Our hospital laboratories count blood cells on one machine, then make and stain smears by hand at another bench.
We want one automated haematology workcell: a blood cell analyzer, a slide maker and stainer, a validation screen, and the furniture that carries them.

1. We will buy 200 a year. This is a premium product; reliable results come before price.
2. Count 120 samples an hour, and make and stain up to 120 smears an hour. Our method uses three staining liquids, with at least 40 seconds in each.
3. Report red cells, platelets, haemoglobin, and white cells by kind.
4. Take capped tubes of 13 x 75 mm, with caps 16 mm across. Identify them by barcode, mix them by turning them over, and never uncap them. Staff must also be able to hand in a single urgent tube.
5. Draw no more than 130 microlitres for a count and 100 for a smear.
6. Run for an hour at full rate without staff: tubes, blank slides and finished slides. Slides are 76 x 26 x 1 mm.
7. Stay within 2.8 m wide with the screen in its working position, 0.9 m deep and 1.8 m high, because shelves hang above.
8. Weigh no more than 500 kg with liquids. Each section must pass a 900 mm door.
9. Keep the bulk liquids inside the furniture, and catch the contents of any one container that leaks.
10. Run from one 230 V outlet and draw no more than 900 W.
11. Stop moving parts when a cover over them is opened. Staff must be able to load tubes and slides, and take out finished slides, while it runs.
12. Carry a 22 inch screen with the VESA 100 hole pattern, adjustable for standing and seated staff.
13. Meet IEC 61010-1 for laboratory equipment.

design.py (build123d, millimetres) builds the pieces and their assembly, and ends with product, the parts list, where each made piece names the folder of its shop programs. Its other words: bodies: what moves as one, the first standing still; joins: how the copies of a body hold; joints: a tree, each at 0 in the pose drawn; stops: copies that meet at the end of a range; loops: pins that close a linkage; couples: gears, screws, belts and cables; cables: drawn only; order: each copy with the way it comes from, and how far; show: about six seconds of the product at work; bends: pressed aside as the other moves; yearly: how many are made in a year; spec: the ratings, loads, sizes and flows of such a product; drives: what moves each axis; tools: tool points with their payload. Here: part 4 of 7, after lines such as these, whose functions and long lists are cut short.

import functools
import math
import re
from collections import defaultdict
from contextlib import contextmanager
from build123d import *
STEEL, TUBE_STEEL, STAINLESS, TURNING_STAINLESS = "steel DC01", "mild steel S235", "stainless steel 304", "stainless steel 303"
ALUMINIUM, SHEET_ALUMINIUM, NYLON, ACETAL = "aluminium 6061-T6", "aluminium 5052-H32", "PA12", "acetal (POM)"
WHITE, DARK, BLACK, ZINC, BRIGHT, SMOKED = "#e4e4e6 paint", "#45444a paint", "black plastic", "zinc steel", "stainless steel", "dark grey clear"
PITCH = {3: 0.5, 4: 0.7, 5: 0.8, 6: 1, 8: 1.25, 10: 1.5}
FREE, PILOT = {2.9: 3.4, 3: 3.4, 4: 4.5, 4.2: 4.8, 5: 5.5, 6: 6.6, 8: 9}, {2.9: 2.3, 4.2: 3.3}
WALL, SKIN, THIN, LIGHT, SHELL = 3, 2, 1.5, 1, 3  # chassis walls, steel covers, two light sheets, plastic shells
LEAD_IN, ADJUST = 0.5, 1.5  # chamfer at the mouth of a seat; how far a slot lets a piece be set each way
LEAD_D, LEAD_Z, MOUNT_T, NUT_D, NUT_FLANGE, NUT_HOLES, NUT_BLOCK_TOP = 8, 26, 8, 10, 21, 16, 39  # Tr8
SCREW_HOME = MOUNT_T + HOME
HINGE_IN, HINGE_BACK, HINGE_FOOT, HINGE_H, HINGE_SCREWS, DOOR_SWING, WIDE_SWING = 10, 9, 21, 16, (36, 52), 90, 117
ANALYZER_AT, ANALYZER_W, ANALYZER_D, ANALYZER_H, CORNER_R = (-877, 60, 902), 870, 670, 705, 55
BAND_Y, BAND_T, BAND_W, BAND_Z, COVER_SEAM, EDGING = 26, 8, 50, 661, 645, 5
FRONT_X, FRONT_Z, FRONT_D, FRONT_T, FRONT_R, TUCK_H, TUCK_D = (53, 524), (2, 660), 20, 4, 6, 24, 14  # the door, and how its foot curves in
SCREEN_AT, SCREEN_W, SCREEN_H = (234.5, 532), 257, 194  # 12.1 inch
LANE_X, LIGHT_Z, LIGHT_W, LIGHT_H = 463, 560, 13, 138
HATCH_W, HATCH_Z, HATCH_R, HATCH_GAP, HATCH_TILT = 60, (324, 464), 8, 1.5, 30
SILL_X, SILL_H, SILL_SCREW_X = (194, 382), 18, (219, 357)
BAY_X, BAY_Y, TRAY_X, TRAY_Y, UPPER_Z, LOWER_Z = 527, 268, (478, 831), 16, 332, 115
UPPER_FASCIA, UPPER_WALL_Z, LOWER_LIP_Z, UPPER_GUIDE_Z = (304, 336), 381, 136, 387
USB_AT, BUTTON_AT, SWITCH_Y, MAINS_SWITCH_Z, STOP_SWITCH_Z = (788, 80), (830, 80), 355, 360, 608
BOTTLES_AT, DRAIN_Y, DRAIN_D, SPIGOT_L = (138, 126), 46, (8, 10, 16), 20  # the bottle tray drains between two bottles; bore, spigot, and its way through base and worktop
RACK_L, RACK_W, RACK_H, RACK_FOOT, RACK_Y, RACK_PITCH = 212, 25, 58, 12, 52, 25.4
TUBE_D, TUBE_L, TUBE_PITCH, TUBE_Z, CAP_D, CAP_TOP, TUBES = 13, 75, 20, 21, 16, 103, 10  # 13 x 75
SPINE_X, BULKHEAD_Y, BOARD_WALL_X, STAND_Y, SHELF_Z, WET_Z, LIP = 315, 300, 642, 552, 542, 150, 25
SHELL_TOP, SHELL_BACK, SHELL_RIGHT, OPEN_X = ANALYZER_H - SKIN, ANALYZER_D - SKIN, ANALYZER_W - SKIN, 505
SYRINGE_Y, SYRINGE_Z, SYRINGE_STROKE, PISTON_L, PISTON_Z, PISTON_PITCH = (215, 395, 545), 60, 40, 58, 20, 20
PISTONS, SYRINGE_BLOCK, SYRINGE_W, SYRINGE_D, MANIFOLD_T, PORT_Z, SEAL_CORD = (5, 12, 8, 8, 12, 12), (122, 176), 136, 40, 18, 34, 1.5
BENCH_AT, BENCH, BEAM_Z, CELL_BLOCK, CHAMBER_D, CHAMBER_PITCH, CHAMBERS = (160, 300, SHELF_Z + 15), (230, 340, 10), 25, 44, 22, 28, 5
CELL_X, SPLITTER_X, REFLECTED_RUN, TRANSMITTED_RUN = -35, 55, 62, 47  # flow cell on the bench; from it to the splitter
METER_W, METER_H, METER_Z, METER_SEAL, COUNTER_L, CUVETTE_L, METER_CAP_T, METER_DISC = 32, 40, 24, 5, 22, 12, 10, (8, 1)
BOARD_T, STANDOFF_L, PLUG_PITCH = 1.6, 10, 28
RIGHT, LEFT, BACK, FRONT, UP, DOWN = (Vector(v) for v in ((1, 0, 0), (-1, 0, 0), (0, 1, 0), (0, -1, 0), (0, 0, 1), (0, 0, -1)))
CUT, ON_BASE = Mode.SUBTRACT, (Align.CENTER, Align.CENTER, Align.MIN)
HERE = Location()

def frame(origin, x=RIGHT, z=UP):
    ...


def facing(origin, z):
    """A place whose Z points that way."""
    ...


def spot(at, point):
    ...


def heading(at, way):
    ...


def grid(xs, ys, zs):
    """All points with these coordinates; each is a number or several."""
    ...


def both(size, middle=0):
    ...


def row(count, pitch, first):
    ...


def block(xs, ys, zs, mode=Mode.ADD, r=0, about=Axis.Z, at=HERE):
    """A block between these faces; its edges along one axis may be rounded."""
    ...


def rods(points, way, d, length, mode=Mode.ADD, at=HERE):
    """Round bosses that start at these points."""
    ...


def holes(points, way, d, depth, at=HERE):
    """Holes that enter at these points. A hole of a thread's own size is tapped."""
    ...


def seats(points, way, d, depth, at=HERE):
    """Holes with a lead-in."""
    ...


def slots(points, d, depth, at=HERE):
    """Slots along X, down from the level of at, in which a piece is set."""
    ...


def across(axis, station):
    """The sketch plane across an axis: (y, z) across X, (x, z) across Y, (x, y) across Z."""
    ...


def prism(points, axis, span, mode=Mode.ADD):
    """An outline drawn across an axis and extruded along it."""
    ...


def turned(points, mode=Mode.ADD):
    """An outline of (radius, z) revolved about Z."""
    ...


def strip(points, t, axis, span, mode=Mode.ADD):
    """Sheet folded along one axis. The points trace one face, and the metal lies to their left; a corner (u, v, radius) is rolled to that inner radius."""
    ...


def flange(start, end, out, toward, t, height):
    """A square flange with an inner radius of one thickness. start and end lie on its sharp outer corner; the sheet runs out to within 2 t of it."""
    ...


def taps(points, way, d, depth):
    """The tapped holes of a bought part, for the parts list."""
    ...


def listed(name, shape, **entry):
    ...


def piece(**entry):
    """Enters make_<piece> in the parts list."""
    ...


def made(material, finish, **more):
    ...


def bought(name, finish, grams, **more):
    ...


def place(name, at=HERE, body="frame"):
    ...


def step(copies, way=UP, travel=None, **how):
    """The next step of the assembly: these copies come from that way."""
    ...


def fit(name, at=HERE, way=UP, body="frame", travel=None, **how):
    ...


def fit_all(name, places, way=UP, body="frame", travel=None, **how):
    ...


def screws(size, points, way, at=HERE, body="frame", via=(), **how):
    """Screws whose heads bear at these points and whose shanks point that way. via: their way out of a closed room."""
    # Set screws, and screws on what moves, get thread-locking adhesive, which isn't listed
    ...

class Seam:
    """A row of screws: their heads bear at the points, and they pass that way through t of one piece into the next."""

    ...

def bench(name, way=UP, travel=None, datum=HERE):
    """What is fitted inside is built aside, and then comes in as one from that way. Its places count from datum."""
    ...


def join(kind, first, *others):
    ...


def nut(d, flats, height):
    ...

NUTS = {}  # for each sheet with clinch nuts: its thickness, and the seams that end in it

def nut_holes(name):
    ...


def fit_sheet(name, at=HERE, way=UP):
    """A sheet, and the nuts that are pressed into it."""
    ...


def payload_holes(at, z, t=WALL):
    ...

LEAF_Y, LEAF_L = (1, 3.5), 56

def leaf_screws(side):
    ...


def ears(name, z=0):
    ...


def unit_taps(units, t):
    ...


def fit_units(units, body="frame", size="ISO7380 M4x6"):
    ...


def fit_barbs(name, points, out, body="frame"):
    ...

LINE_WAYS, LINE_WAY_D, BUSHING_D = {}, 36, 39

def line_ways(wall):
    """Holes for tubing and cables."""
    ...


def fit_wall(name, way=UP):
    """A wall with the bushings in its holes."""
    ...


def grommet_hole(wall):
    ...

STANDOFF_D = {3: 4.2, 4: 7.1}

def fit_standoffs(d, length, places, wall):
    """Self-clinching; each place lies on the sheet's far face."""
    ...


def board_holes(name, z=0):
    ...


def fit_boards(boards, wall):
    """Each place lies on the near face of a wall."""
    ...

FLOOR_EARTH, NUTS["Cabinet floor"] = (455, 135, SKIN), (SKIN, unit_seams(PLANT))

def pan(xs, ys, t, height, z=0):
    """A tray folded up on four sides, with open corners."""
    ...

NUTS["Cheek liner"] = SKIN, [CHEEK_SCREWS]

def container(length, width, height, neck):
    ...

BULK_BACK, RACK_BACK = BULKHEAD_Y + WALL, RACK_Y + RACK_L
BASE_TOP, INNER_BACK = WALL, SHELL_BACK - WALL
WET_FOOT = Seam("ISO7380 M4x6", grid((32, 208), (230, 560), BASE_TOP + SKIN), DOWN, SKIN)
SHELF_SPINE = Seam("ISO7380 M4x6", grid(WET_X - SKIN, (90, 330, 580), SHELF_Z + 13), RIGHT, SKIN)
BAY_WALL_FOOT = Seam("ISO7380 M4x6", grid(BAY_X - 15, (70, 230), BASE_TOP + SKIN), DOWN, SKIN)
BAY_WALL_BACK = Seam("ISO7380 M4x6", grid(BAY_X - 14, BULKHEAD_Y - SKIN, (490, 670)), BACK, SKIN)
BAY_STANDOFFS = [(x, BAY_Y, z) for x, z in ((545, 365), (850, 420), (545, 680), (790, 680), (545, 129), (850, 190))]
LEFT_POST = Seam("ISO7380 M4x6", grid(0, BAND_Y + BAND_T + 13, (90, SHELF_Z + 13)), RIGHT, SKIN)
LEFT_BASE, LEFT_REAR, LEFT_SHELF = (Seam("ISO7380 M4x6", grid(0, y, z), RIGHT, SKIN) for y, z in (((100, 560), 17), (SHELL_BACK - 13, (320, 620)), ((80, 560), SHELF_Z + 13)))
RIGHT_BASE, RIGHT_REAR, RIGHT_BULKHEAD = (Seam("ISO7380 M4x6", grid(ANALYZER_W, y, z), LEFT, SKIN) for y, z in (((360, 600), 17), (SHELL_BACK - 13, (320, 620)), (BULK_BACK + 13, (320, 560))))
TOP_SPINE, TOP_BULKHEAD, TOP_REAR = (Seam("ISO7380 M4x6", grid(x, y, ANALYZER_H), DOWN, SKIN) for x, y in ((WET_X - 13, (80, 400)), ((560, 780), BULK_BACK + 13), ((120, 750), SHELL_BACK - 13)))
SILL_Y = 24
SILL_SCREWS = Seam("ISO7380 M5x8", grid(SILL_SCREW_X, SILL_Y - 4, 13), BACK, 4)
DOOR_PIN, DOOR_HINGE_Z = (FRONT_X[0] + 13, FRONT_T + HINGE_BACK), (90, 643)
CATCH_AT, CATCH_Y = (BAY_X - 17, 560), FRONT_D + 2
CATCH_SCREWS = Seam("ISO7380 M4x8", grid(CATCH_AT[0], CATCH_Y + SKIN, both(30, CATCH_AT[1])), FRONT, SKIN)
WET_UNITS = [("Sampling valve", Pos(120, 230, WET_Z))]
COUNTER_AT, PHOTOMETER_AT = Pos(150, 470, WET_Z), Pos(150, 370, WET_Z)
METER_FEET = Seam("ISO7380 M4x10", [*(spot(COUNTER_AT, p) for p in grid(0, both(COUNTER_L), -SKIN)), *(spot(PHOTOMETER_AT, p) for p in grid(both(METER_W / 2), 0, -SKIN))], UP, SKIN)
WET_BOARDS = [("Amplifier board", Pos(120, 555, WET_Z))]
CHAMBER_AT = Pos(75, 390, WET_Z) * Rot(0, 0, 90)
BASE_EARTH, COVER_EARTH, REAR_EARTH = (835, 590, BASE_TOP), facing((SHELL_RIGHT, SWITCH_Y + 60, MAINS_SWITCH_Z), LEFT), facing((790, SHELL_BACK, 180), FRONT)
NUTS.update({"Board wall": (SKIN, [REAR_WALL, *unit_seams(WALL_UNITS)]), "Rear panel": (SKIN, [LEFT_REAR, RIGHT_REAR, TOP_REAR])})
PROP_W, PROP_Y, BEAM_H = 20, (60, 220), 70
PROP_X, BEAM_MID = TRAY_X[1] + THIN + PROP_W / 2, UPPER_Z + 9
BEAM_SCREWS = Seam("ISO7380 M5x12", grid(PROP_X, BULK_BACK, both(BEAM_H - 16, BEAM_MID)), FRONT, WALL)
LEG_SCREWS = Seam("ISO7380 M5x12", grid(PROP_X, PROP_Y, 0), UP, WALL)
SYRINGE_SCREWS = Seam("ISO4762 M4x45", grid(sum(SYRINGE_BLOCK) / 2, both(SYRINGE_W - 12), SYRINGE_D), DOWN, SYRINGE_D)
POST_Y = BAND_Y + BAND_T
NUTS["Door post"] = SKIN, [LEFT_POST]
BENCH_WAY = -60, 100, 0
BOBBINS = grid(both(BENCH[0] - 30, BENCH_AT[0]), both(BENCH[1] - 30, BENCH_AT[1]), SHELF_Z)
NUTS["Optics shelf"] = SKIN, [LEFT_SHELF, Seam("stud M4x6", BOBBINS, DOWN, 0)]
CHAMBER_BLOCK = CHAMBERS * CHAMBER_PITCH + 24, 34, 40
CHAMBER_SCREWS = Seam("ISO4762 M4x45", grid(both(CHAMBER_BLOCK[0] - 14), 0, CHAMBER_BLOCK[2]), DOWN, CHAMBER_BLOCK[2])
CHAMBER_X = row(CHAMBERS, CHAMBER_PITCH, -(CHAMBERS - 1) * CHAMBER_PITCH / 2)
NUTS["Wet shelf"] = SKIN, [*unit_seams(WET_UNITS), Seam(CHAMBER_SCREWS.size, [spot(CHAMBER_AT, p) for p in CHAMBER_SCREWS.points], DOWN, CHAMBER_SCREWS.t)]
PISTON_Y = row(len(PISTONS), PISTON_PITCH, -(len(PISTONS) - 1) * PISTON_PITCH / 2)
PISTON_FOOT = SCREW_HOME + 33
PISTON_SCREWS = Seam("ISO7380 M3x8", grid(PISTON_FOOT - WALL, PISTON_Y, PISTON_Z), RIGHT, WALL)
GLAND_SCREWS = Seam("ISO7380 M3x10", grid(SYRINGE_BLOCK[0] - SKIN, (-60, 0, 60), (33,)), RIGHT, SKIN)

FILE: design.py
@made(STAINLESS, BRIGHT)
def make_piston_bar():
    """One clamp moves all six pistons."""
    x, wide = PISTON_FOOT, both(len(PISTONS) * PISTON_PITCH)
    with BuildPart() as part:
        block((SCREW_HOME - 16, x - 2 * WALL), wide, (NUT_BLOCK_TOP, NUT_BLOCK_TOP + WALL))
        flange((x, wide[0], NUT_BLOCK_TOP + WALL), (x, wide[1], NUT_BLOCK_TOP + WALL), RIGHT, DOWN, WALL, NUT_BLOCK_TOP + WALL - 14)
        for side in (-1, 1):
            prism([(SCREW_HOME - 16, side * 16), (x - 16, side * wide[1]), (SCREW_HOME - 16, side * wide[1])], "Z", (0, 50), CUT)
        block((x - WALL, x), both(LEAD_D + 1.5), (0, LEAD_Z + 4.75), CUT, r=4, about=Axis.X)
        payload_holes(Pos(SCREW_HOME, 0, 0), NUT_BLOCK_TOP)
        PISTON_SCREWS.clear()
    return part.part


def piston_outline(d):
    return [(0, 0), (d / 2, 0), (d / 2, PISTON_L - 1.5), (d / 2 - 0.6, PISTON_L), (0, PISTON_L)]


def piston(d):
    with BuildPart() as part:
        turned(piston_outline(d))
        holes([(0, 0, 0)], UP, 3, 8)
    return part.part


@made("stainless steel 316", BRIGHT)
def make_piston_5():
    return piston(5)


@made("stainless steel 316", BRIGHT)
def make_piston_8():
    return piston(8)


@made("stainless steel 316", BRIGHT)
def make_piston_12():
    return piston(12)


@functools.cache
def make_piston_seal(d):
    with BuildPart() as part:
        Torus((d + SEAL_CORD) / 2, SEAL_CORD / 2)
    return part.part


@made("acrylic", "clear")
def make_syringe_block():
    with BuildPart() as part:
        block(SYRINGE_BLOCK, both(SYRINGE_W), (0, SYRINGE_D))
        for d, y in zip(PISTONS, PISTON_Y):
            holes([(SYRINGE_BLOCK[0], y, PISTON_Z)], RIGHT, d + 0.4, SYRINGE_BLOCK[1] - SYRINGE_BLOCK[0])
            seats([(SYRINGE_BLOCK[0], y, PISTON_Z)], RIGHT, d + 1.7 * SEAL_CORD, 2)
        SYRINGE_SCREWS.clear()
        GLAND_SCREWS.tap(12)
    return part.part


@made(STAINLESS, BRIGHT)
def make_gland_plate():
    with BuildPart() as part:
        block((SYRINGE_BLOCK[0] - SKIN, SYRINGE_BLOCK[0]), both(SYRINGE_W), (4, SYRINGE_D), r=2, about=Axis.X)
        for d, y in zip(PISTONS, PISTON_Y):
            holes([(SYRINGE_BLOCK[0], y, PISTON_Z)], LEFT, d + 0.6, SKIN)
        GLAND_SCREWS.clear()
    return part.part


VALVE_X = SYRINGE_BLOCK[1] + MANIFOLD_T


@made("acrylic", "clear")
def make_manifold():
    """Bonded on the block, whose top closes its ducts from each bore to its valve."""
    x = SYRINGE_BLOCK[1]
    with BuildPart() as part:
        prism([(-SYRINGE_W / 2, 0), (SYRINGE_W / 2, 0), (SYRINGE_W / 2, 38), (SYRINGE_W / 2 - 8, 46), (-SYRINGE_W / 2, 46)], "X", (x, VALVE_X))
        for y in PISTON_Y:
            block((x, x + 1.5), both(3, y), (PISTON_Z - 1.5, PORT_Z + 1.5), CUT, r=1.45, about=Axis.X)
        holes(grid(VALVE_X, PISTON_Y, PORT_Z), LEFT, 1.6, MANIFOLD_T)
        holes(grid(VALVE_X, PISTON_Y, PORT_Z), LEFT, 6, MANIFOLD_T - 3)
    return part.part


@bought("2/2 solenoid valve 24 V 2 W, PEEK, M6 stem with face seal, and a barb", BLACK, 32, threads=[{"male": True, "d": 6, "pitch": PITCH[6], "from": [0, 0, 0], "to": [0, 0, -11]}])
def make_valve():
    """Open while its block moves; shut at rest, so that nothing siphons past a worn seal."""
    with BuildPart() as part:
        turned([(0.8, -11), (3, -11), (3, 0), (8.5, 0), (8.5, 14), (7.5, 14), (7.5, 38), (0, 38), (0, 6), (0.8, 6)])
        rods([(0, 0, 38)], UP, 3, 7)
    return part.part


def fit_syringes(axis):
    at, up = axis.at, axis.along
    axis.fit()
    with bench(axis.name + " block", axis.normal):
        body = fit("Syringe block", at)
        top = fit("Manifold", at, up)
        join("glue", body, top)
        fit_all("Valve", [at * facing((VALVE_X, y, PORT_Z), RIGHT) for y in PISTON_Y], up)
        seals = [place(listed(f"Piston seal {d}", functools.partial(make_piston_seal, d), bought=f"ORING {d}x{SEAL_CORD}", finish="black rubber", material="rubber FKM"), at * facing((SYRINGE_BLOCK[0] + 1, y, PISTON_Z), RIGHT)) for d, y in zip(PISTONS, PISTON_Y)]
        step(seals, -up)
        fit("Gland plate", at, -up)
        GLAND_SCREWS.fit(at)
        step([place(f"Piston {d}", at * facing((PISTON_FOOT, y, PISTON_Z), RIGHT), axis.name) for d, y in zip(PISTONS, PISTON_Y)], -up)
        fit("Piston bar", at, -up, axis.name)
        PISTON_SCREWS.fit(at, axis.name)
    SYRINGE_SCREWS.fit(at)
    axis.fix_payload()


# ======================================================================== analyzer: chambers, reagents and optical bench

CHAMBER = [(0, -14), (2.5, -14), (2.5, 4), (CHAMBER_D / 2 - 0.05, 4), (CHAMBER_D / 2 - 0.05, 40), (CHAMBER_D / 2 + 1.5, 40), (CHAMBER_D / 2 + 1.5, 62), (0, 62)]
CHAMBER_BORE, CHAMBER_PORT = 16, (0, CHAMBER_D / 2 + 1.5, 54)


@made(ALUMINIUM, "black anodised aluminium")
def make_chamber_block():
    length, width, height = CHAMBER_BLOCK
    with BuildPart() as part:
        block(both(length), both(width), (0, height))
        seats(grid(CHAMBER_X, 0, height), DOWN, CHAMBER_D, height)
        CHAMBER_SCREWS.clear()
    return part.part


@made("acrylic", "clear")
def make_chamber():
    """Fills through the port under its open top and drains through the spigot in its conical floor; a tube is bonded into each."""
    with BuildPart() as part:
        turned(CHAMBER)
        turned([(0, 10), (CHAMBER_BORE / 2, 14.8), (CHAMBER_BORE / 2, 62), (0, 62)], CUT)
        holes([(0, 0, -14)], UP, 2.5, 26)
        holes([CHAMBER_PORT], FRONT, 2.6, 6)
    return part.part


@bought("foil heater 24 V 30 W with thermistor and thermal fuse", "#c8702a plastic", 12, material="silicone")
def make_heater():
    with BuildPart() as part:
        block(both(130), (CHAMBER_BLOCK[1] / 2, CHAMBER_BLOCK[1] / 2 + 1.5), (5, 35))
    return part.part


HALVES, SEAL_SEAT_D, SEAL_GAP, METER_PORT_Y, ELECTRODE_D, ELECTRODE_L = (HERE, Rot(0, 0, 180)), METER_DISC[0] + 0.2, 0.8 * SEAL_CORD, 8, 1, 30
METER_BOLTS = grid(both(22), 0, both(16, METER_Z))
COUNTER_SCREWS = Seam("ISO4762 M3x30", [(x, COUNTER_L, z) for x, _, z in METER_BOLTS[:2]], FRONT, COUNTER_L)
METER_CAP_SCREWS = Seam("ISO4762 M3x20", [(x, CUVETTE_L / 2 + METER_CAP_T, z) for x, _, z in METER_BOLTS[::3]], FRONT, METER_CAP_T)


def meter_ports(y):
    """Liquid enters at the side and leaves at the top, so that no bubble stays."""
    return {"in": ((METER_W / 2, y, METER_Z), RIGHT), "out": ((0, y, METER_H), UP)}


def meter_passages(y):
    for mouth, out in meter_ports(y).values():
        holes([mouth], -out, 2, METER_W / 2)
        holes([mouth], -out, 5, 8)


@made("acrylic", "clear")
def make_counting_chamber():
    """Two of these clamp the aperture between them, and each has an electrode in its bore."""
    with BuildPart() as part:
        block(both(METER_W), (0, COUNTER_L), (0, METER_H), r=2, about=Axis.Y)
        holes([(0, 0, METER_Z)], BACK, 3.5, COUNTER_L)
        holes([(0, 0, METER_Z)], BACK, SEAL_SEAT_D, METER_DISC[1] / 2 + SEAL_GAP)
        holes([(0, COUNTER_L, METER_Z)], FRONT, 5, 8)
        meter_passages(METER_PORT_Y)
        COUNTER_SCREWS.clear()
        COUNTER_SCREWS.tap(12, HALVES[1])
        holes([(0, COUNTER_L / 2, 0)], UP, 4, 11.5)
    return part.part


@bought("ruby orifice jewel 8 x 1, bore 0.06", "#b0203a plastic", 0.2, material="glass")
def make_aperture_jewel():
    r, half = METER_DISC[0] / 2, METER_DISC[1] / 2
    with BuildPart() as part:
        turned([(0.03, -half), (r, -half), (r, half), (1, half), (0.03, 0.07 - half)])
    return part.part


@piece(bought=f"ORING {METER_SEAL}x{SEAL_CORD}", finish="black rubber", material="rubber FKM")
def make_meter_seal():
    return make_piston_seal(METER_SEAL)


@bought("platinised titanium wire 1 x 30", BRIGHT, 0.1)
def make_electrode():
    with BuildPart() as part:
        rods([(0, 0, 0)], UP, ELECTRODE_D, ELECTRODE_L)
    return part.part


@bought("one-piece ferrule fitting M5 for a diameter of 1, PEEK", "#cdbf9e plastic", 0.5, threads=[{"male": True, "d": 5, "pitch": PITCH[5], "from": [0, 0, 0], "to": [0, 0, -5]}])
def make_electrode_gland():
    with BuildPart() as part:
        add(nut(ELECTRODE_D, 8, 5))
        turned([(ELECTRODE_D / 2, -5), (2.5, -5), (2.5, 0), (ELECTRODE_D / 2, 0)])
    return part.part


@made(ACETAL, BLACK)
def make_photometer_cell():
    """Its bore is the cuvette, with a light path of 10 between the windows."""
    with BuildPart() as part:
        block(both(METER_W), both(CUVETTE_L), (0, METER_H), r=2, about=Axis.Y)
        holes([(0, -CUVETTE_L / 2, METER_Z)], BACK, 3.5, CUVETTE_L)
        for at in HALVES:
            holes([(0, CUVETTE_L / 2, METER_Z)], FRONT, SEAL_SEAT_D, METER_DISC[1] + SEAL_GAP, at)
            METER_CAP_SCREWS.tap(CUVETTE_L, at)
        meter_passages(0)
        holes(grid(both(METER_W / 2), 0, 0), UP, 4, 11.5)
    return part.part


@made(ALUMINIUM, "black anodised aluminium")
def make_photometer_cap():
    """Presses a window on its seal,"""
    with BuildPart() as part:
        block(both(METER_W), (CUVETTE_L / 2, CUVETTE_L / 2 + METER_CAP_T), both(26, METER_Z), r=2, about=Axis.Y)
        holes([(0, CUVETTE_L / 2, METER_Z)], BACK, 5.1, METER_CAP_T)
        METER_CAP_SCREWS.clear()
    return part.part


@bought("optical window 8 x 1", "clear", 0.1, material="glass")
def make_photometer_window():
    with BuildPart() as part:
        rods([(0, 0, 0)], UP, *METER_DISC)
    return part.part


DIODE_LEGS, DIODE_LEG_L = both(2.54), 6


def leaded_diode():
    """It looks along +Z from its flange."""
    with BuildPart() as part:
        turned([(0, -1), (2.9, -1), (2.9, 0), (2.5, 0), (2.5, 7.6, 2.4), (0, 7.6)])
        rods(grid(DIODE_LEGS, 0, 0), DOWN, 0.6, DIODE_LEG_L)
    return part.part


@bought("green LED 5 mm, 555 nm, with built-in resistor for 5 V", "#35b02a plastic", 0.3)
def make_photometer_lamp():
    return leaded_diode()


@bought("silicon PIN photodiode 5 mm", "clear", 0.3)
def make_photodiode():
    return leaded_diode()


def fit_meter_barbs(name, y, at=HERE):
    for end, (mouth, out) in meter_ports(y).items():
        fit_barbs(f"{name} {end}", [spot(at, mouth)], heading(at, out))


def fit_meters():
    on_bore = lambda y, way=BACK: facing((0, y, METER_Z), way)
    with bench("counting head", datum=COUNTER_AT):
        seal = on_bore((METER_DISC[1] + SEAL_GAP) / 2)
        fit("Counting chamber")
        for name, at in (("Meter seal", seal), ("Aperture jewel", on_bore(0)), ("Meter seal", HALVES[1] * seal), ("Counting chamber", HALVES[1])):
            fit(name, at, FRONT)
        for name, at in zip(("sweep chamber", "sample chamber"), HALVES):
            out = heading(at, BACK)
            COUNTER_SCREWS.fit(at)
            join("crimp", fit("Electrode gland", at * on_bore(COUNTER_L), out), fit("Electrode", at * on_bore(4), out))
            fit_meter_barbs(name, METER_PORT_Y, at)
    with bench("photometer", datum=PHOTOMETER_AT):
        window = CUVETTE_L / 2 - METER_DISC[1]
        fit("Photometer cell")
        for name, at in zip(("Photodiode", "Photometer lamp"), HALVES):
            out = heading(at, BACK)
            fit("Meter seal", at * on_bore(window - SEAL_GAP / 2), out)
            fit("Photometer window", at * on_bore(window), out)
            join("glue", fit("Photometer cap", at, out), fit(name, at * on_bore(CUVETTE_L / 2 + METER_CAP_T, FRONT), out))
            METER_CAP_SCREWS.fit(at)
        fit_meter_barbs("photometer", 0)
    METER_FEET.fit()


@bought("reagent bottle 1 l with pick-up cap, full", "white plastic", 1080, material="HDPE")
def make_reagent_bottle():
    return container(56, 100, 200, 30)


@made(STAINLESS, BRIGHT)
def make_bottle_tray():
    """Its corners are sealed with a fillet of silicone, but drawn open"""
    with BuildPart() as part:
        pan(both(248), both(108), 1, 30)
        holes([(0, DRAIN_Y, 0)], UP, DRAIN_D[0], 1)
    return part.part


@made(STAINLESS, BRIGHT)
def make_tray_spigot():
    """Welded under the bottle tray's drain hole; it reaches down through the base to its hose"""
    with BuildPart() as part:
        rods([(0, 0, -SPIGOT_L)], UP, DRAIN_D[1], SPIGOT_L)
        holes([(0, 0, -SPIGOT_L)], UP, DRAIN_D[0], SPIGOT_L)
    return part.part


@bought("rubber bobbin 15 x 15, M4 stud and socket", "black rubber", 6, threads=[{"male": True, "d": 4, "pitch": PITCH[4], "from": [0, 0, 0], "to": [0, 0, -6]}, *taps([(0, 0, 15)], DOWN, 4, 7)])
def make_bobbin():
    with BuildPart() as part:
        turned([(0, -6), (2, -6), (2, 0), (7.5, 0), (7.5, 15), (2, 15), (2, 8), (0, 8)])
    return part.part


CELL_AT = Pos(CELL_X, 0, 0)
SPLITTER_AT = CELL_AT * Pos(SPLITTER_X, 0, 0) * Rot(0, 0, -90)
BENCH_UNITS = [("Laser", CELL_AT * Pos(0, -100, 0) * Rot(0, 0, 90)), ("Scatter detector", CELL_AT * Pos(0, 60, 0)),
               ("Photomultiplier", SPLITTER_AT * Rot(0, 0, 90) * Pos(0, REFLECTED_RUN, 0)), ("Photomultiplier", SPLITTER_AT * Pos(0, TRANSMITTED_RUN, 0))]
CELL_SCREWS = Seam("ISO4762 M4x16", grid((-15, 15), (-15, 15), -BENCH[2])[::3], UP, BENCH[2])
OPTICS_HOOD = BENCH[0] - 4, BENCH[1] - 4, 66
HOOD_SCREWS = Seam("ISO7380 M3x8", grid(-BENCH[0] / 2 - THIN, both(220), -BENCH[2] / 2), RIGHT, THIN)
HOOD_SCREWS_RIGHT = Seam("ISO7380 M3x8", grid(BENCH[0] / 2 + THIN, both(220), -BENCH[2] / 2), LEFT, THIN)
LENS_D, FLOW_CELL_D, LENS_WAYS, LENS_IN, CELL_GRIP_Z = 14, 10, (FRONT, BACK, RIGHT), 11, 7
LENS_GRIPS = [way * (CELL_BLOCK / 2 - 6) + UP * CELL_BLOCK for way in LENS_WAYS]
ADJUSTER, ADJUSTER_AT = (10, CELL_BLOCK, 14), (17, 9)  # a post's sizes; Y and Z of its screw
ADJUSTER_PLACES = [CELL_AT * Pos(x, 0, 0) for x in both(CELL_BLOCK + ADJUSTER[0] + 4 * ADJUST)]
ADJUSTER_FEET = Seam("ISO4762 M4x16", grid(0, (-15, 7), -BENCH[2]), UP, BENCH[2])
LENS_BARREL = [(4, 0), (LENS_D / 2 - 0.02, 0), (LENS_D / 2 - 0.02, 12), (9, 12), (9, 24), (4, 24)]


@made(ALUMINIUM, "black anodised aluminium")
def make_optical_bench():
    with BuildPart() as part:
        block(both(BENCH[0]), both(BENCH[1]), (-BENCH[2], 0))
        holes(grid(both(BENCH[0] - 30), both(BENCH[1] - 30), 0), DOWN, FREE[4], BENCH[2])
        holes([(CELL_X, 0, 0)], DOWN, 16, BENCH[2])
        holes([BENCH_WAY], DOWN, LINE_WAY_D, BENCH[2])
        unit_taps([*BENCH_UNITS, ("Beam splitter", SPLITTER_AT)], BENCH[2])
        for seam in (HOOD_SCREWS, HOOD_SCREWS_RIGHT):
            seam.tap(10)
        slots([p[:2] for p in CELL_SCREWS.points], FREE[4], BENCH[2], CELL_AT)
        for at in ADJUSTER_PLACES:
            ADJUSTER_FEET.clear(at)
    return part.part


@made(ALUMINIUM, "black anodised aluminium")
def make_cell_block():
    """Each lens is slid to its focus and the cell to its height; set screws then hold them."""
    with BuildPart() as part:
        block(both(CELL_BLOCK), both(CELL_BLOCK), (0, CELL_BLOCK))
        seats([(0, 0, CELL_BLOCK)], DOWN, FLOW_CELL_D + 0.1, CELL_BLOCK)
        for way in LENS_WAYS:
            seats([way * CELL_BLOCK / 2 + UP * BEAM_Z], -way, LENS_D, 14)
            holes([way * CELL_BLOCK / 2 + UP * BEAM_Z], -way, 5.5, CELL_BLOCK / 2)
        holes(LENS_GRIPS, DOWN, 3, CELL_BLOCK - BEAM_Z)
        holes([(0, -CELL_BLOCK / 2, CELL_GRIP_Z)], BACK, 3, CELL_BLOCK / 2)
        CELL_SCREWS.tap(10)
    return part.part

@made(ALUMINIUM, "black anodised aluminium")
def make_adjuster_post():
    """The screws of two posts shift the cell block across the beam, before it is locked in its slots."""
    length, width, height = ADJUSTER
    with BuildPart() as part:
        block(both(length), both(width), (0, height))
        holes([(-length / 2, *ADJUSTER_AT)], RIGHT, 3, length)
        ADJUSTER_FEET.tap(10)
    return part.part


@bought("double-sheath flow cell, quartz, with jewel aperture, on a steel foot", "clear", 8, material="glass")
def make_flow_cell():
    with BuildPart() as part:
        turned([(3, -8), (FLOW_CELL_D / 2, -8), (FLOW_CELL_D / 2, 14), (2.5, 20), (2.5, 52), (0.2, 52), (0.2, 20), (3, 14)])
    return part.part


@bought("focusing lens in a barrel of 14", "black anodised aluminium", 8)
def make_lens():
    with BuildPart() as part:
        turned(LENS_BARREL)
        rods([(0, 0, 2)], UP, 8, 3)
    return part.part


@made(SHEET_ALUMINIUM, "black paint")
def make_optics_hood():
    """Its corners are taped light-tight, but drawn open"""
    with BuildPart() as part:
        pan(both(BENCH[0] + 2 * THIN), both(BENCH[1] + 2 * THIN + 1), THIN, OPTICS_HOOD[2] + BENCH[2], -OPTICS_HOOD[2])
        mirror(about=Plane.XY, mode=Mode.REPLACE)
        HOOD_SCREWS.clear()
        HOOD_SCREWS_RIGHT.clear()
    return part.part


def fit_optics():
    at = Pos(BENCH_AT) * Pos(0, 0, BENCH[2])
    with bench("optical shelf", LEFT):
        fit_sheet("Optics shelf")
        fit_all("Bobbin", [Pos(p) for p in BOBBINS])
        with bench("optical bench", UP, datum=at):
            fit("Optical bench")
            with bench("flow cell", datum=CELL_AT):
                fit("Cell block")
                fit("Flow cell")
                screws("ISO4026 M3x16", [(0, -FLOW_CELL_D / 2 - 16, CELL_GRIP_Z)], BACK)
                for way in LENS_WAYS:
                    fit("Lens", facing(way * (CELL_BLOCK / 2 - LENS_IN) + UP * BEAM_Z, way), way)
                screws("ISO4026 M3x12", [(x, y, BEAM_Z + LENS_BARREL[1][0] + 12) for x, y, _ in LENS_GRIPS], DOWN)
            CELL_SCREWS.fit(CELL_AT)
            for post, way in zip(ADJUSTER_PLACES, (RIGHT, LEFT)):
                fit("Adjuster post", post, -way, travel=30)
                ADJUSTER_FEET.fit(post)
                screws("ISO4026 M3x16", [(-way.X * (CELL_BLOCK / 2 + 16), *ADJUSTER_AT)], way, CELL_AT)
            step([place(name, SPLITTER_AT) for name in ("Beam splitter", "Dichroic mirror")])
            screws("ISO7380 M4x10", ears("Beam splitter", 3), DOWN, SPLITTER_AT)
            fit_units(BENCH_UNITS, size="ISO7380 M4x10")
        screws("ISO7380 M4x16", [(x, y, at.position.Z) for x, y, _ in BOBBINS], DOWN)
        fit("Optics hood", at)
        HOOD_SCREWS.fit(at)
        HOOD_SCREWS_RIGHT.fit(at)
    SHELF_SPINE.fit()


def fit_wet_side(base):
    with bench("wet shelf"):
        shelf = fit_sheet("Wet shelf")
        fit_boards(WET_BOARDS, shelf)
        fit_units(WET_UNITS, size="ISO7380 M4x8")
        fit_meters()
        heated = fit("Chamber block", CHAMBER_AT)
        CHAMBER_SCREWS.fit(CHAMBER_AT)
        join("glue", heated, fit("Heater", CHAMBER_AT, LEFT))
        for chamber in fit_all("Chamber", [CHAMBER_AT * Pos(x, 0, 0) for x in CHAMBER_X]):
            join("rests", chamber, heated)
    WET_FOOT.fit()
    at = Pos(*BOTTLES_AT, BASE_TOP)
    with bench("bottle tray"):
        tray = fit("Bottle tray", at)
        join("weld", tray, fit("Tray spigot", at * Pos(0, DRAIN_Y, 0), DOWN))
    join("rests", tray, base)
    for bottle in fit_all("Reagent bottle", [at * Pos(x, 0, 1) for x in row(4, 60, -90)]):
        join("rests", bottle, tray)


# ======================================================================== analyzer: covers, door and rack bay

BAY_FRONT = BAY_Y - BAND_T
TUCK_R, BAND_BEVEL = 60, 60


def tucked(y, z0, z1, back):
    """A front at y, seen from the side, whose foot curves back."""
    return [(back, z0), (y + TUCK_D, z0), (y, z0 + TUCK_H, TUCK_R), (y, z1), (back, z1)]


@made(STEEL, WHITE)
def make_top_cover():
    with BuildPart() as part:
        strip([(ANALYZER_W, COVER_SEAM + 1), (ANALYZER_W, ANALYZER_H, CORNER_R - SKIN), (0, ANALYZER_H, CORNER_R - SKIN), (0, COVER_SEAM + 1)], SKIN, "Y", (BAND_Y, ANALYZER_D))
        block((BAY_X, ANALYZER_W), (0, BAY_FRONT), (COVER_SEAM, ANALYZER_H), CUT)
        for seam in (TOP_SPINE, TOP_BULKHEAD, TOP_REAR):
            seam.clear()
    return part.part


@made(STEEL, WHITE)
def make_left_cover():
    with BuildPart() as part:
        prism(tucked(BAND_Y, 2, COVER_SEAM, ANALYZER_D), "X", (0, SKIN))
        for seam in (LEFT_BASE, LEFT_REAR, LEFT_SHELF, LEFT_POST):
            seam.clear()
    return part.part


SWITCH = 22, 30  # panel cut-out


@made(STEEL, WHITE)
def make_right_cover():
    with BuildPart() as part:
        block((SHELL_RIGHT, ANALYZER_W), (BAY_FRONT, ANALYZER_D), (2, COVER_SEAM))
        for z in (MAINS_SWITCH_Z, STOP_SWITCH_Z):
            block((SHELL_RIGHT, ANALYZER_W), both(SWITCH[0], SWITCH_Y), both(SWITCH[1], z), CUT)
        holes([COVER_EARTH.position], RIGHT, 4, SKIN)
        grommet_hole("Right cover")
        for seam in (RIGHT_BASE, RIGHT_REAR, RIGHT_BULKHEAD):
            seam.clear()
    return part.part


def rocker():
    """Its panel's face lies at X = 0; two barbs catch behind the sheet."""
    with BuildPart() as part:
        block((-24, 0), both(SWITCH[0] - 0.2), both(SWITCH[1] - 0.2))
        prism([(0, -22), (4, -18), (14, 6, 3), (4, 18), (0, 22)], "Y", both(SWITCH[0] + 4))
        for side in (-1, 1):
            prism([(-SKIN, side * (SWITCH[1] / 2 - 1)), (-SKIN, side * (SWITCH[1] / 2 + 0.5)), (-9, side * (SWITCH[1] / 2 - 1))], "Y", both(8))
    return part.part


@bought("mains rocker switch, two-pole, 250 V 10 A, lit", "#2f7a62 plastic", 22)
def make_mains_switch():
    return rocker()


@bought("stop rocker switch, two contacts, 24 V", "#c8541e plastic", 22)
def make_stop_switch():
    return rocker()


def left_strip(x0, x1):
    with BuildPart() as part:
        foot = 2 + TUCK_H - BAND_T * math.tan(math.radians(BAND_BEVEL))
        prism([(BAND_Y, COVER_SEAM - 1), (BAND_Y, 2 + TUCK_H), (POST_Y, foot), (POST_Y, COVER_SEAM - 1)], "X", (x0, x1))
    return part.part


@made("ABS", WHITE)
def make_left_edging():
    return left_strip(SKIN, SKIN + EDGING)


@made("ABS", DARK)
def make_left_band():
    return left_strip(SKIN + EDGING, SKIN + BAND_W)


def corner(x, inset):
    """The top cover's corner at x, seen from the front, so far inside it."""
    side = inset if x == 0 else x - inset
    return [(side, COVER_SEAM + 1), (side, ANALYZER_H - inset, CORNER_R - inset)]


def edging(x, end, y):
    with BuildPart() as part:
        prism([*corner(x, SKIN), (end, SHELL_TOP), (end, SHELL_TOP - EDGING), *corner(x, SKIN + EDGING)[::-1]], "Y", (y, y + BAND_T))
    return part.part


@made("ABS", WHITE)
def make_top_edging():
    return edging(0, BAY_X - SKIN, BAND_Y)


@made("ABS", WHITE)
def make_bay_edging():
    return edging(ANALYZER_W, BAY_X, BAY_FRONT)


@made("ABS", DARK)
def make_top_band():
    x = SKIN + BAND_W
    with BuildPart() as part:
        prism([*corner(0, SKIN + EDGING), (BAY_X - SKIN, SHELL_TOP - EDGING), (BAY_X - SKIN, BAND_Z), (x, BAND_Z, 7), (x, COVER_SEAM + 1)], "Y", (BAND_Y, BAND_Y + BAND_T))
    return part.part


RIGHT_BAND_X = SHELL_RIGHT - BAND_W + 3


@made("ABS", DARK)
def make_bay_band():
    with BuildPart() as part:
        prism([*corner(ANALYZER_W, SKIN + EDGING), (BAY_X, SHELL_TOP - EDGING), (BAY_X, BAND_Z + 4), (RIGHT_BAND_X, BAND_Z + 4, 7), (RIGHT_BAND_X, COVER_SEAM + 1)], "Y", (BAY_FRONT, BAY_Y))
    return part.part


def right_strip(x0, x1):
    with BuildPart() as part:
        block((x0, x1), (BAY_FRONT, BAY_Y), (UPPER_GUIDE_Z + 1, COVER_SEAM - 1))
    return part.part


@made("ABS", DARK)
def make_right_band():
    return right_strip(RIGHT_BAND_X, SHELL_RIGHT - EDGING)


@made("ABS", WHITE)
def make_right_edging():
    return right_strip(SHELL_RIGHT - EDGING, SHELL_RIGHT)


@made("ABS", WHITE)
def make_bay_post():
    with BuildPart() as part:
        block((TRAY_X[1] + 2, SHELL_RIGHT), (BAY_FRONT, BAY_Y), (LOWER_LIP_Z + 1, UPPER_FASCIA[0] - 1))
    return part.part


TRAY_LIP = 20
TRAY_REAR = Seam("ISO7380 M3x6", grid((550, 680, 810), BAY_Y + SKIN, -12), FRONT, SKIN)
TRAY_FRONT = Seam("TAPPING 2.9x9.5", grid((570, 790), TRAY_Y + THIN, -12), FRONT, THIN)
TRAY_RIGHT = Seam("ISO7380 M3x8", grid(TRAY_X[1] - THIN, PROP_Y, 13), RIGHT, 2 * THIN)
NUTS["Rack tray"] = THIN, [TRAY_REAR]


@made(STEEL, WHITE)
def make_bay_panel():
    with BuildPart() as part:
        prism([(BAY_X, BASE_TOP + 1), (SHELL_RIGHT, BASE_TOP + 1), corner(ANALYZER_W, SKIN)[1], (BAY_X, SHELL_TOP)], "Y", (BAY_Y, BAY_Y + SKIN))
        for z in (UPPER_Z, LOWER_Z):
            block((BAY_X, TRAY_X[1] - 2), (BAY_Y, BAY_Y + SKIN), (z + 0.5, z + 6.5), CUT)  # the pusher's slot
            holes(TRAY_REAR.points, FRONT, FREE[3], SKIN, Pos(0, 0, z))
        block(both(PROP_W + 1, PROP_X), (BAY_Y, BAY_Y + SKIN), both(BEAM_H + 1, BEAM_MID), CUT)
        holes(BAY_STANDOFFS, BACK, STANDOFF_D[4], SKIN)
        line_ways("Bay panel")
    return part.part


@made(STEEL, WHITE)
def make_bay_wall():
    t, x = SKIN, BAY_X - SKIN
    with BuildPart() as part:
        prism([(CATCH_Y + 2 * t, BASE_TOP + 2 * t), (BAY_Y, BASE_TOP + 2 * t), (BAY_Y, 470), (BULKHEAD_Y - 2 * t, 470), (BULKHEAD_Y - 2 * t, SHELL_TOP), (CATCH_Y + 2 * t, SHELL_TOP)], "X", (x, BAY_X))
        for floor, top in ((UPPER_Z, HATCH_Z[1]), (LOWER_Z, LOWER_Z + CAP_TOP + 14)):
            block((x, BAY_X), (RACK_Y - 6, BAY_Y + 9), (floor - THIN, top), CUT)  # racks pass here
        flange((BAY_X, 40, BASE_TOP), (BAY_X, BAY_Y - 8, BASE_TOP), DOWN, LEFT, t, LIP)
        flange((BAY_X, BULKHEAD_Y, 474), (BAY_X, BULKHEAD_Y, 690), BACK, LEFT, t, 22)
        flange((BAY_X, CATCH_Y, 490), (BAY_X, CATCH_Y, 640), FRONT, LEFT, t, LIP)
        for seam in (BAY_WALL_FOOT, BAY_WALL_BACK, CATCH_SCREWS):
            seam.clear()
    return part.part


@made(STAINLESS, BRIGHT)
def make_rack_tray():
    """Its floor lies at Z = 0, and runs on through the bay wall to the lift."""
    t, x0 = THIN, BAY_X + 1
    with BuildPart() as part:
        block((x0, TRAY_X[1] - 2 * t), (TRAY_Y + 2 * t, BAY_Y - 2 * t), (-t, 0))
        block((TRAY_X[0], x0), (RACK_Y - 4, BAY_Y - 5), (-t, 0))
        flange((x0, TRAY_Y, 0), (TRAY_X[1] - 4, TRAY_Y, 0), FRONT, DOWN, t, TRAY_LIP)
        flange((x0, BAY_Y, 0), (TRAY_X[1] - 4, BAY_Y, 0), BACK, DOWN, t, TRAY_LIP)
        flange((TRAY_X[1], TRAY_Y + 4, -t), (TRAY_X[1], BAY_Y - 4, -t), RIGHT, UP, t, TRAY_LIP)
        TRAY_FRONT.clear()
        TRAY_RIGHT.clear()
        nut_holes("Rack tray")
    return part.part


@made(ALUMINIUM, "aluminium")
def make_tray_beam():
    with BuildPart() as part:
        block(both(PROP_W, PROP_X), (PROP_Y[0] - 15, BULKHEAD_Y), both(BEAM_H, BEAM_MID))
        BEAM_SCREWS.tap(13)
        TRAY_RIGHT.tap(8, Pos(0, 0, UPPER_Z))
    return part.part


@made(ALUMINIUM, "aluminium")
def make_tray_leg():
    with BuildPart() as part:
        block(both(PROP_W), both(PROP_W), (BASE_TOP, LOWER_Z + 18))
        holes([(0, 0, BASE_TOP)], UP, 5, 13)
        holes([(-PROP_W / 2, 0, LOWER_Z + TRAY_RIGHT.points[0][2])], RIGHT, 3, 8)
    return part.part


@made(STAINLESS, BRIGHT)
def make_rack_rail():
    """With the guide on the back wall it keeps a rack's nose in line with the transfer blade"""
    with BuildPart() as part:
        block((TRAY_X[0] + 4, TRAY_X[1] - 6), (RACK_Y - 0.5 - WALL, RACK_Y - 0.5), (0, WALL))
    return part.part


def rack_guide(z0, z1):
    with BuildPart() as part:
        block((TRAY_X[0] + 4, TRAY_X[1] - 1), (BAY_Y - WALL, BAY_Y), (z0, z1))
    return part.part


@made(STAINLESS, BRIGHT)
def make_upper_guide():
    return rack_guide(UPPER_Z + 7, UPPER_GUIDE_Z)


@made(STAINLESS, BRIGHT)
def make_lower_guide():
    return rack_guide(LOWER_Z + 7, LOWER_LIP_Z)


FASCIA_RIGHT = SHELL_RIGHT - 1


@made("ABS", WHITE)
def make_upper_fascia():
    (z0, z1), x = UPPER_FASCIA, TRAY_X[1]
    with BuildPart() as part:
        prism([(BAY_X, z0), (FASCIA_RIGHT, z0), (FASCIA_RIGHT, UPPER_WALL_Z, 3), (x, UPPER_WALL_Z, 3), (x, z1, 4), (BAY_X, z1)], "Y", (0, TRAY_Y))
        holes([Vector(p) + FRONT * THIN for p in TRAY_FRONT.points], FRONT, PILOT[2.9], 10, Pos(0, 0, UPPER_Z))
    return part.part


def tray_side(floor, top, foot):
    """The box beside a tray, behind its fascia."""
    strip([(FASCIA_RIGHT, foot), (FASCIA_RIGHT, top), (TRAY_X[1], top), (TRAY_X[1], floor + 8)], THIN, "Y", (TRAY_Y, BAY_FRONT))
    TRAY_RIGHT.clear(Pos(0, 0, floor))


@made(STEEL, WHITE)
def make_upper_tray_side():
    with BuildPart() as part:
        tray_side(UPPER_Z, UPPER_WALL_Z, UPPER_FASCIA[0])
    return part.part


@made(STEEL, WHITE)
def make_lower_tray_side():
    with BuildPart() as part:
        tray_side(LOWER_Z, LOWER_LIP_Z, BASE_TOP + 0.5)
        prism(tucked(0, BASE_TOP + 0.5, LOWER_LIP_Z - 5, TRAY_Y + 1), "X", (FASCIA_RIGHT - THIN, FASCIA_RIGHT))
    return part.part


USB, BUTTON_D = (40, 17), 19


@made("ABS", WHITE)
def make_lower_fascia():
    with BuildPart() as part:
        strip([(TRAY_Y, LOWER_LIP_Z), (0, LOWER_LIP_Z), (0, 2 + TUCK_H, TUCK_R - SHELL), (TUCK_D, 2)], SHELL, "X", (BAY_X, FASCIA_RIGHT - THIN))
        block(both(USB[0] - 3, USB_AT[0]), (0, SHELL), both(USB[1] - 3, USB_AT[1]), CUT)
        holes([(BUTTON_AT[0], 0, BUTTON_AT[1])], BACK, BUTTON_D + 0.2, SHELL)
    return part.part


BOSS = [(0, 0), (6, 0), (6, TRAY_Y - SHELL), (0, TRAY_Y - SHELL)]


@made("ABS", "white plastic")
def make_fascia_boss():
    """Bonded behind a fascia, for a screw"""
    with BuildPart() as part:
        turned(BOSS)
        holes([(0, 0, 0)], UP, PILOT[2.9], BOSS[2][1])
    return part.part


def fit_bosses(seam, at=HERE):
    return fit_all("Fascia boss", [at * facing((x, SHELL, z), BACK) for x, _, z in seam.points], BACK)


@bought("snap-in panel socket USB A with lead", "#45444a plastic", 10)
def make_usb_socket():
    with BuildPart() as part:
        block(both(USB[0]), (-1.5, 0), both(USB[1]), r=2, about=Axis.Y)
        block(both(USB[0] - 3.2), (0, 20), both(USB[1] - 3.2))
        for x in both(USB[0] - 3.2):
            prism([(0, SHELL), (x + math.copysign(0.6, x), SHELL), (x, 10), (0, 10)], "Z", both(8))  # barbs
        block(both(12.5), (-1.5, 9), both(5), CUT)
    return part.part


@bought("panel nut M19 x 1", BRIGHT, 4, threads=[{"male": False, "d": BUTTON_D, "pitch": 1, "from": [0, 0, 0], "to": [0, 0, 3]}])
def make_button_nut():
    return nut(BUTTON_D, 22, 3)


@bought("push button 19, stainless, 24 V", BRIGHT, 18, threads=[{"male": True, "d": BUTTON_D, "pitch": 1, "from": [0, 0, 0], "to": [0, 0, -24]}])
def make_power_button():
    with BuildPart() as part:
        turned([(0, 1.2), (8, 1.2), (8, 2), (10, 2), (11, 0), (BUTTON_D / 2, 0), (BUTTON_D / 2, -24), (0, -24)])
    return part.part


@made("ABS", WHITE)
def make_door_sill():
    with BuildPart() as part:
        block(SILL_X, (SILL_Y - 4, SILL_Y), (2, 22))
        SILL_SCREWS.clear()
    return part.part


def door_body(inset, back=FRONT_D):
    """The door's outer form, or with an inset the room inside it; its sides lean in by 3 degrees."""
    (x0, x1), (z0, z1), lean = FRONT_X, FRONT_Z, math.tan(math.radians(3))
    grow = (back - FRONT_D) * lean - inset
    with BuildPart() as part:
        with BuildSketch(across("Y", back)):
            with Locations(((x0 + x1) / 2, (z0 + z1) / 2 - 30)):
                RectangleRounded(x1 - x0 + 2 * grow, z1 - z0 + 60 + 2 * grow, 12 + grow)
        extrude(amount=back + 5, taper=3)
        slope, run = TUCK_D / TUCK_H, back + 1 - inset
        knee = z0 + TUCK_H + inset * (math.hypot(1, slope) - 1) / slope
        prism([(back + 1, knee - run / slope), (inset, knee, TUCK_R - inset), (inset, z1 + 9), (back + 1, z1 + 9)], "X", (x0 - 9, x1 + 9), Mode.INTERSECT)
        fillet([e for e in part.faces().sort_by(Axis.Y)[0].edges() if e.center().Z > z0 + 100], FRONT_R + 0.5 - inset)
    return part.part


HATCH_WAY = both(HATCH_W + 2 * HATCH_GAP, LANE_X), (HATCH_Z[0] - 6, HATCH_Z[1] + HATCH_GAP)


def door_openings():
    """For the screen, the status light, the hatch and the sill."""
    through = (-1, FRONT_D)
    with BuildPart() as part:
        block(both(SCREEN_W, SCREEN_AT[0]), through, both(SCREEN_H, SCREEN_AT[1]), r=4, about=Axis.Y)
        block(both(LIGHT_W, LANE_X), through, both(LIGHT_H, LIGHT_Z), r=LIGHT_W / 2 - 0.01, about=Axis.Y)
        block(HATCH_WAY[0], through, HATCH_WAY[1], r=HATCH_R + HATCH_GAP, about=Axis.Y)
        prism([(SILL_X[0] - 28, -14), (SILL_X[0] + 12, SILL_H, 20), (SILL_X[1] - 12, SILL_H, 20), (SILL_X[1] + 28, -14)], "Y", through)
    return part.part


@made("ABS V0", WHITE)
def make_analyzer_door():
    with BuildPart() as part:
        add(door_body(0))
        add(door_body(FRONT_T, FRONT_D + 2), mode=CUT)
        block((0, BAY_X), (-1, FRONT_D), (-50, FRONT_Z[0]), CUT)
        add(door_openings(), mode=CUT)
    return part.part


DOOR_LEAVES = [(name, Pos(*DOOR_PIN, z), leaf_screws(side)) for name, z, side in zip(("Bottom hinge leaf", "Top hinge leaf"), DOOR_HINGE_Z, (1, -1))]
STILE_INSERTS = [spot(at, p) for _, at, seam in DOOR_LEAVES for p in seam.past()]
STILE_W, STILE_T = 28, HINGE_BACK + LEAF_Y[0]


@made("ABS", "white plastic")
def make_door_stile():
    """Solvent-bonded into the shell from hinge to hinge; the leaves are screwed to its brass inserts"""
    x, gap = DOOR_PIN[0] - 4, HINGE_H / 2 + 1
    with BuildPart() as part:
        block((x, x + STILE_W), (FRONT_T, FRONT_T + STILE_T), (DOOR_HINGE_Z[0] + gap, DOOR_HINGE_Z[1] - gap))
        holes(STILE_INSERTS, FRONT, 5, STILE_T)
    return part.part


DISPLAY_Y, DISPLAY_CASE = 8, (260, 198, 12)
DISPLAY_SCREWS = Seam("TAPPING 2.9x9.5", grid(both(DISPLAY_CASE[0] + 12, SCREEN_AT[0]), DISPLAY_Y + 10, both(150, SCREEN_AT[1])), FRONT, 3)


@made(NYLON, WHITE)
def make_screen_bezel():
    x, z = SCREEN_AT
    with BuildPart() as part:
        block(both(SCREEN_W - 0.6, x), (0, FRONT_T), both(SCREEN_H - 0.6, z), r=4, about=Axis.Y)
        block(both(DISPLAY_CASE[0] + 22, x), (FRONT_T, DISPLAY_Y), both(DISPLAY_CASE[1] + 6, z), r=3, about=Axis.Y)
        rods([(u, DISPLAY_Y, w) for u, _, w in DISPLAY_SCREWS.points], BACK, 9, 7)
        with BuildSketch(across("Y", 0)):
            with Locations(SCREEN_AT):
                Rectangle(SCREEN_W - 4, SCREEN_H - 4)
        extrude(amount=-DISPLAY_Y, taper=23, mode=CUT)
        DISPLAY_SCREWS.tap(9)
    return part.part


@bought("touchscreen 12.1 inch, 12 V 8 W, LVDS and USB", "#3556a8 plastic", 900)
def make_touchscreen():
    x, z = SCREEN_AT
    with BuildPart() as part:
        block(both(DISPLAY_CASE[0], x), (DISPLAY_Y, DISPLAY_Y + DISPLAY_CASE[2]), both(DISPLAY_CASE[1], z))
        block(both(DISPLAY_CASE[0] + 22, x), (DISPLAY_Y + 7, DISPLAY_Y + 10), both(170, z))
        DISPLAY_SCREWS.clear()
    return part.part


LIGHT_BOARD = frame((LANE_X, 16 + BOARD_T, LIGHT_Z), UP, FRONT)
LIGHT_SCREWS = Seam("ISO7380 M3x8", [spot(LIGHT_BOARD, p) for p in board_holes("Light board")], FRONT, BOARD_T)


@made("acrylic", "#35b02a plastic")
def make_light_guide():
    """Its two legs carry the light board."""
    with BuildPart() as part:
        block(both(LIGHT_W - 0.3, LANE_X), (0, 16), both(LIGHT_H - 0.3, LIGHT_Z), r=LIGHT_W / 2 - 0.2, about=Axis.Y)
        block(both(LIGHT_W, LANE_X), (9, 16), both(LIGHT_H - 20, LIGHT_Z), CUT)
        LIGHT_SCREWS.tap(10)
    return part.part


@bought("magnetic door catch, 30 N, with interlock switch, 24 V", BLACK, 25, threads=taps([Vector(p) + FRONT * SKIN for p in CATCH_SCREWS.points], FRONT, 4, 8))
def make_door_switch():
    with BuildPart() as part:
        block(both(14, CATCH_AT[0]), (FRONT_T + THIN, CATCH_Y), both(44, CATCH_AT[1]), r=2, about=Axis.Y)
        CATCH_SCREWS.tap(8)
    return part.part


@made(STEEL, ZINC)
def make_striker():
    with BuildPart() as part:
        block(both(14, CATCH_AT[0]), (FRONT_T, FRONT_T + THIN), both(50, CATCH_AT[1]), r=2, about=Axis.Y)
    return part.part


def fit_bay():
    with bench("rack bay", RIGHT):
        panel = fit_wall("Bay panel")
        fit_standoffs(4, BULKHEAD_Y - BAY_Y, [facing(p, BACK) for p in BAY_STANDOFFS], panel)
        join("glue", panel, *(fit(name, HERE, FRONT) for name in ("Upper guide", "Lower guide", "Bay post", "Right band", "Right edging")))
        for name, z in (("Upper", UPPER_Z), ("Lower", LOWER_Z)):
            at = Pos(0, 0, z)
            with bench(name.lower() + " tray", FRONT):
                fascia = fit(name + " fascia")
                if z == LOWER_Z:
                    join("glue", fascia, *fit_bosses(TRAY_FRONT, at))
                    join("snap", fascia, fit("Usb socket", Pos(USB_AT[0], 0, USB_AT[1]), FRONT))
                    for part, y, way in (("Power button", 0, FRONT), ("Button nut", SHELL, BACK)):
                        fit(part, facing((BUTTON_AT[0], y, BUTTON_AT[1]), way), way)
                with bench(name.lower() + " tray floor", BACK):
                    join("weld", fit_sheet("Rack tray", at), fit("Rack rail", at))
                fit(name + " tray side", HERE, BACK)
                if z == LOWER_Z:
                    fit_all("Tray leg", [Pos(PROP_X, y, 0) for y in PROP_Y], DOWN)
                else:
                    fit("Tray beam", HERE, BACK)
                TRAY_FRONT.fit(at)
                TRAY_RIGHT.fit(at)
            TRAY_REAR.fit(at)
    screws("ISO7380 M4x10", [(x, BULK_BACK, z) for x, _, z in BAY_STANDOFFS], FRONT)
    BEAM_SCREWS.fit()
    LEG_SCREWS.fit()
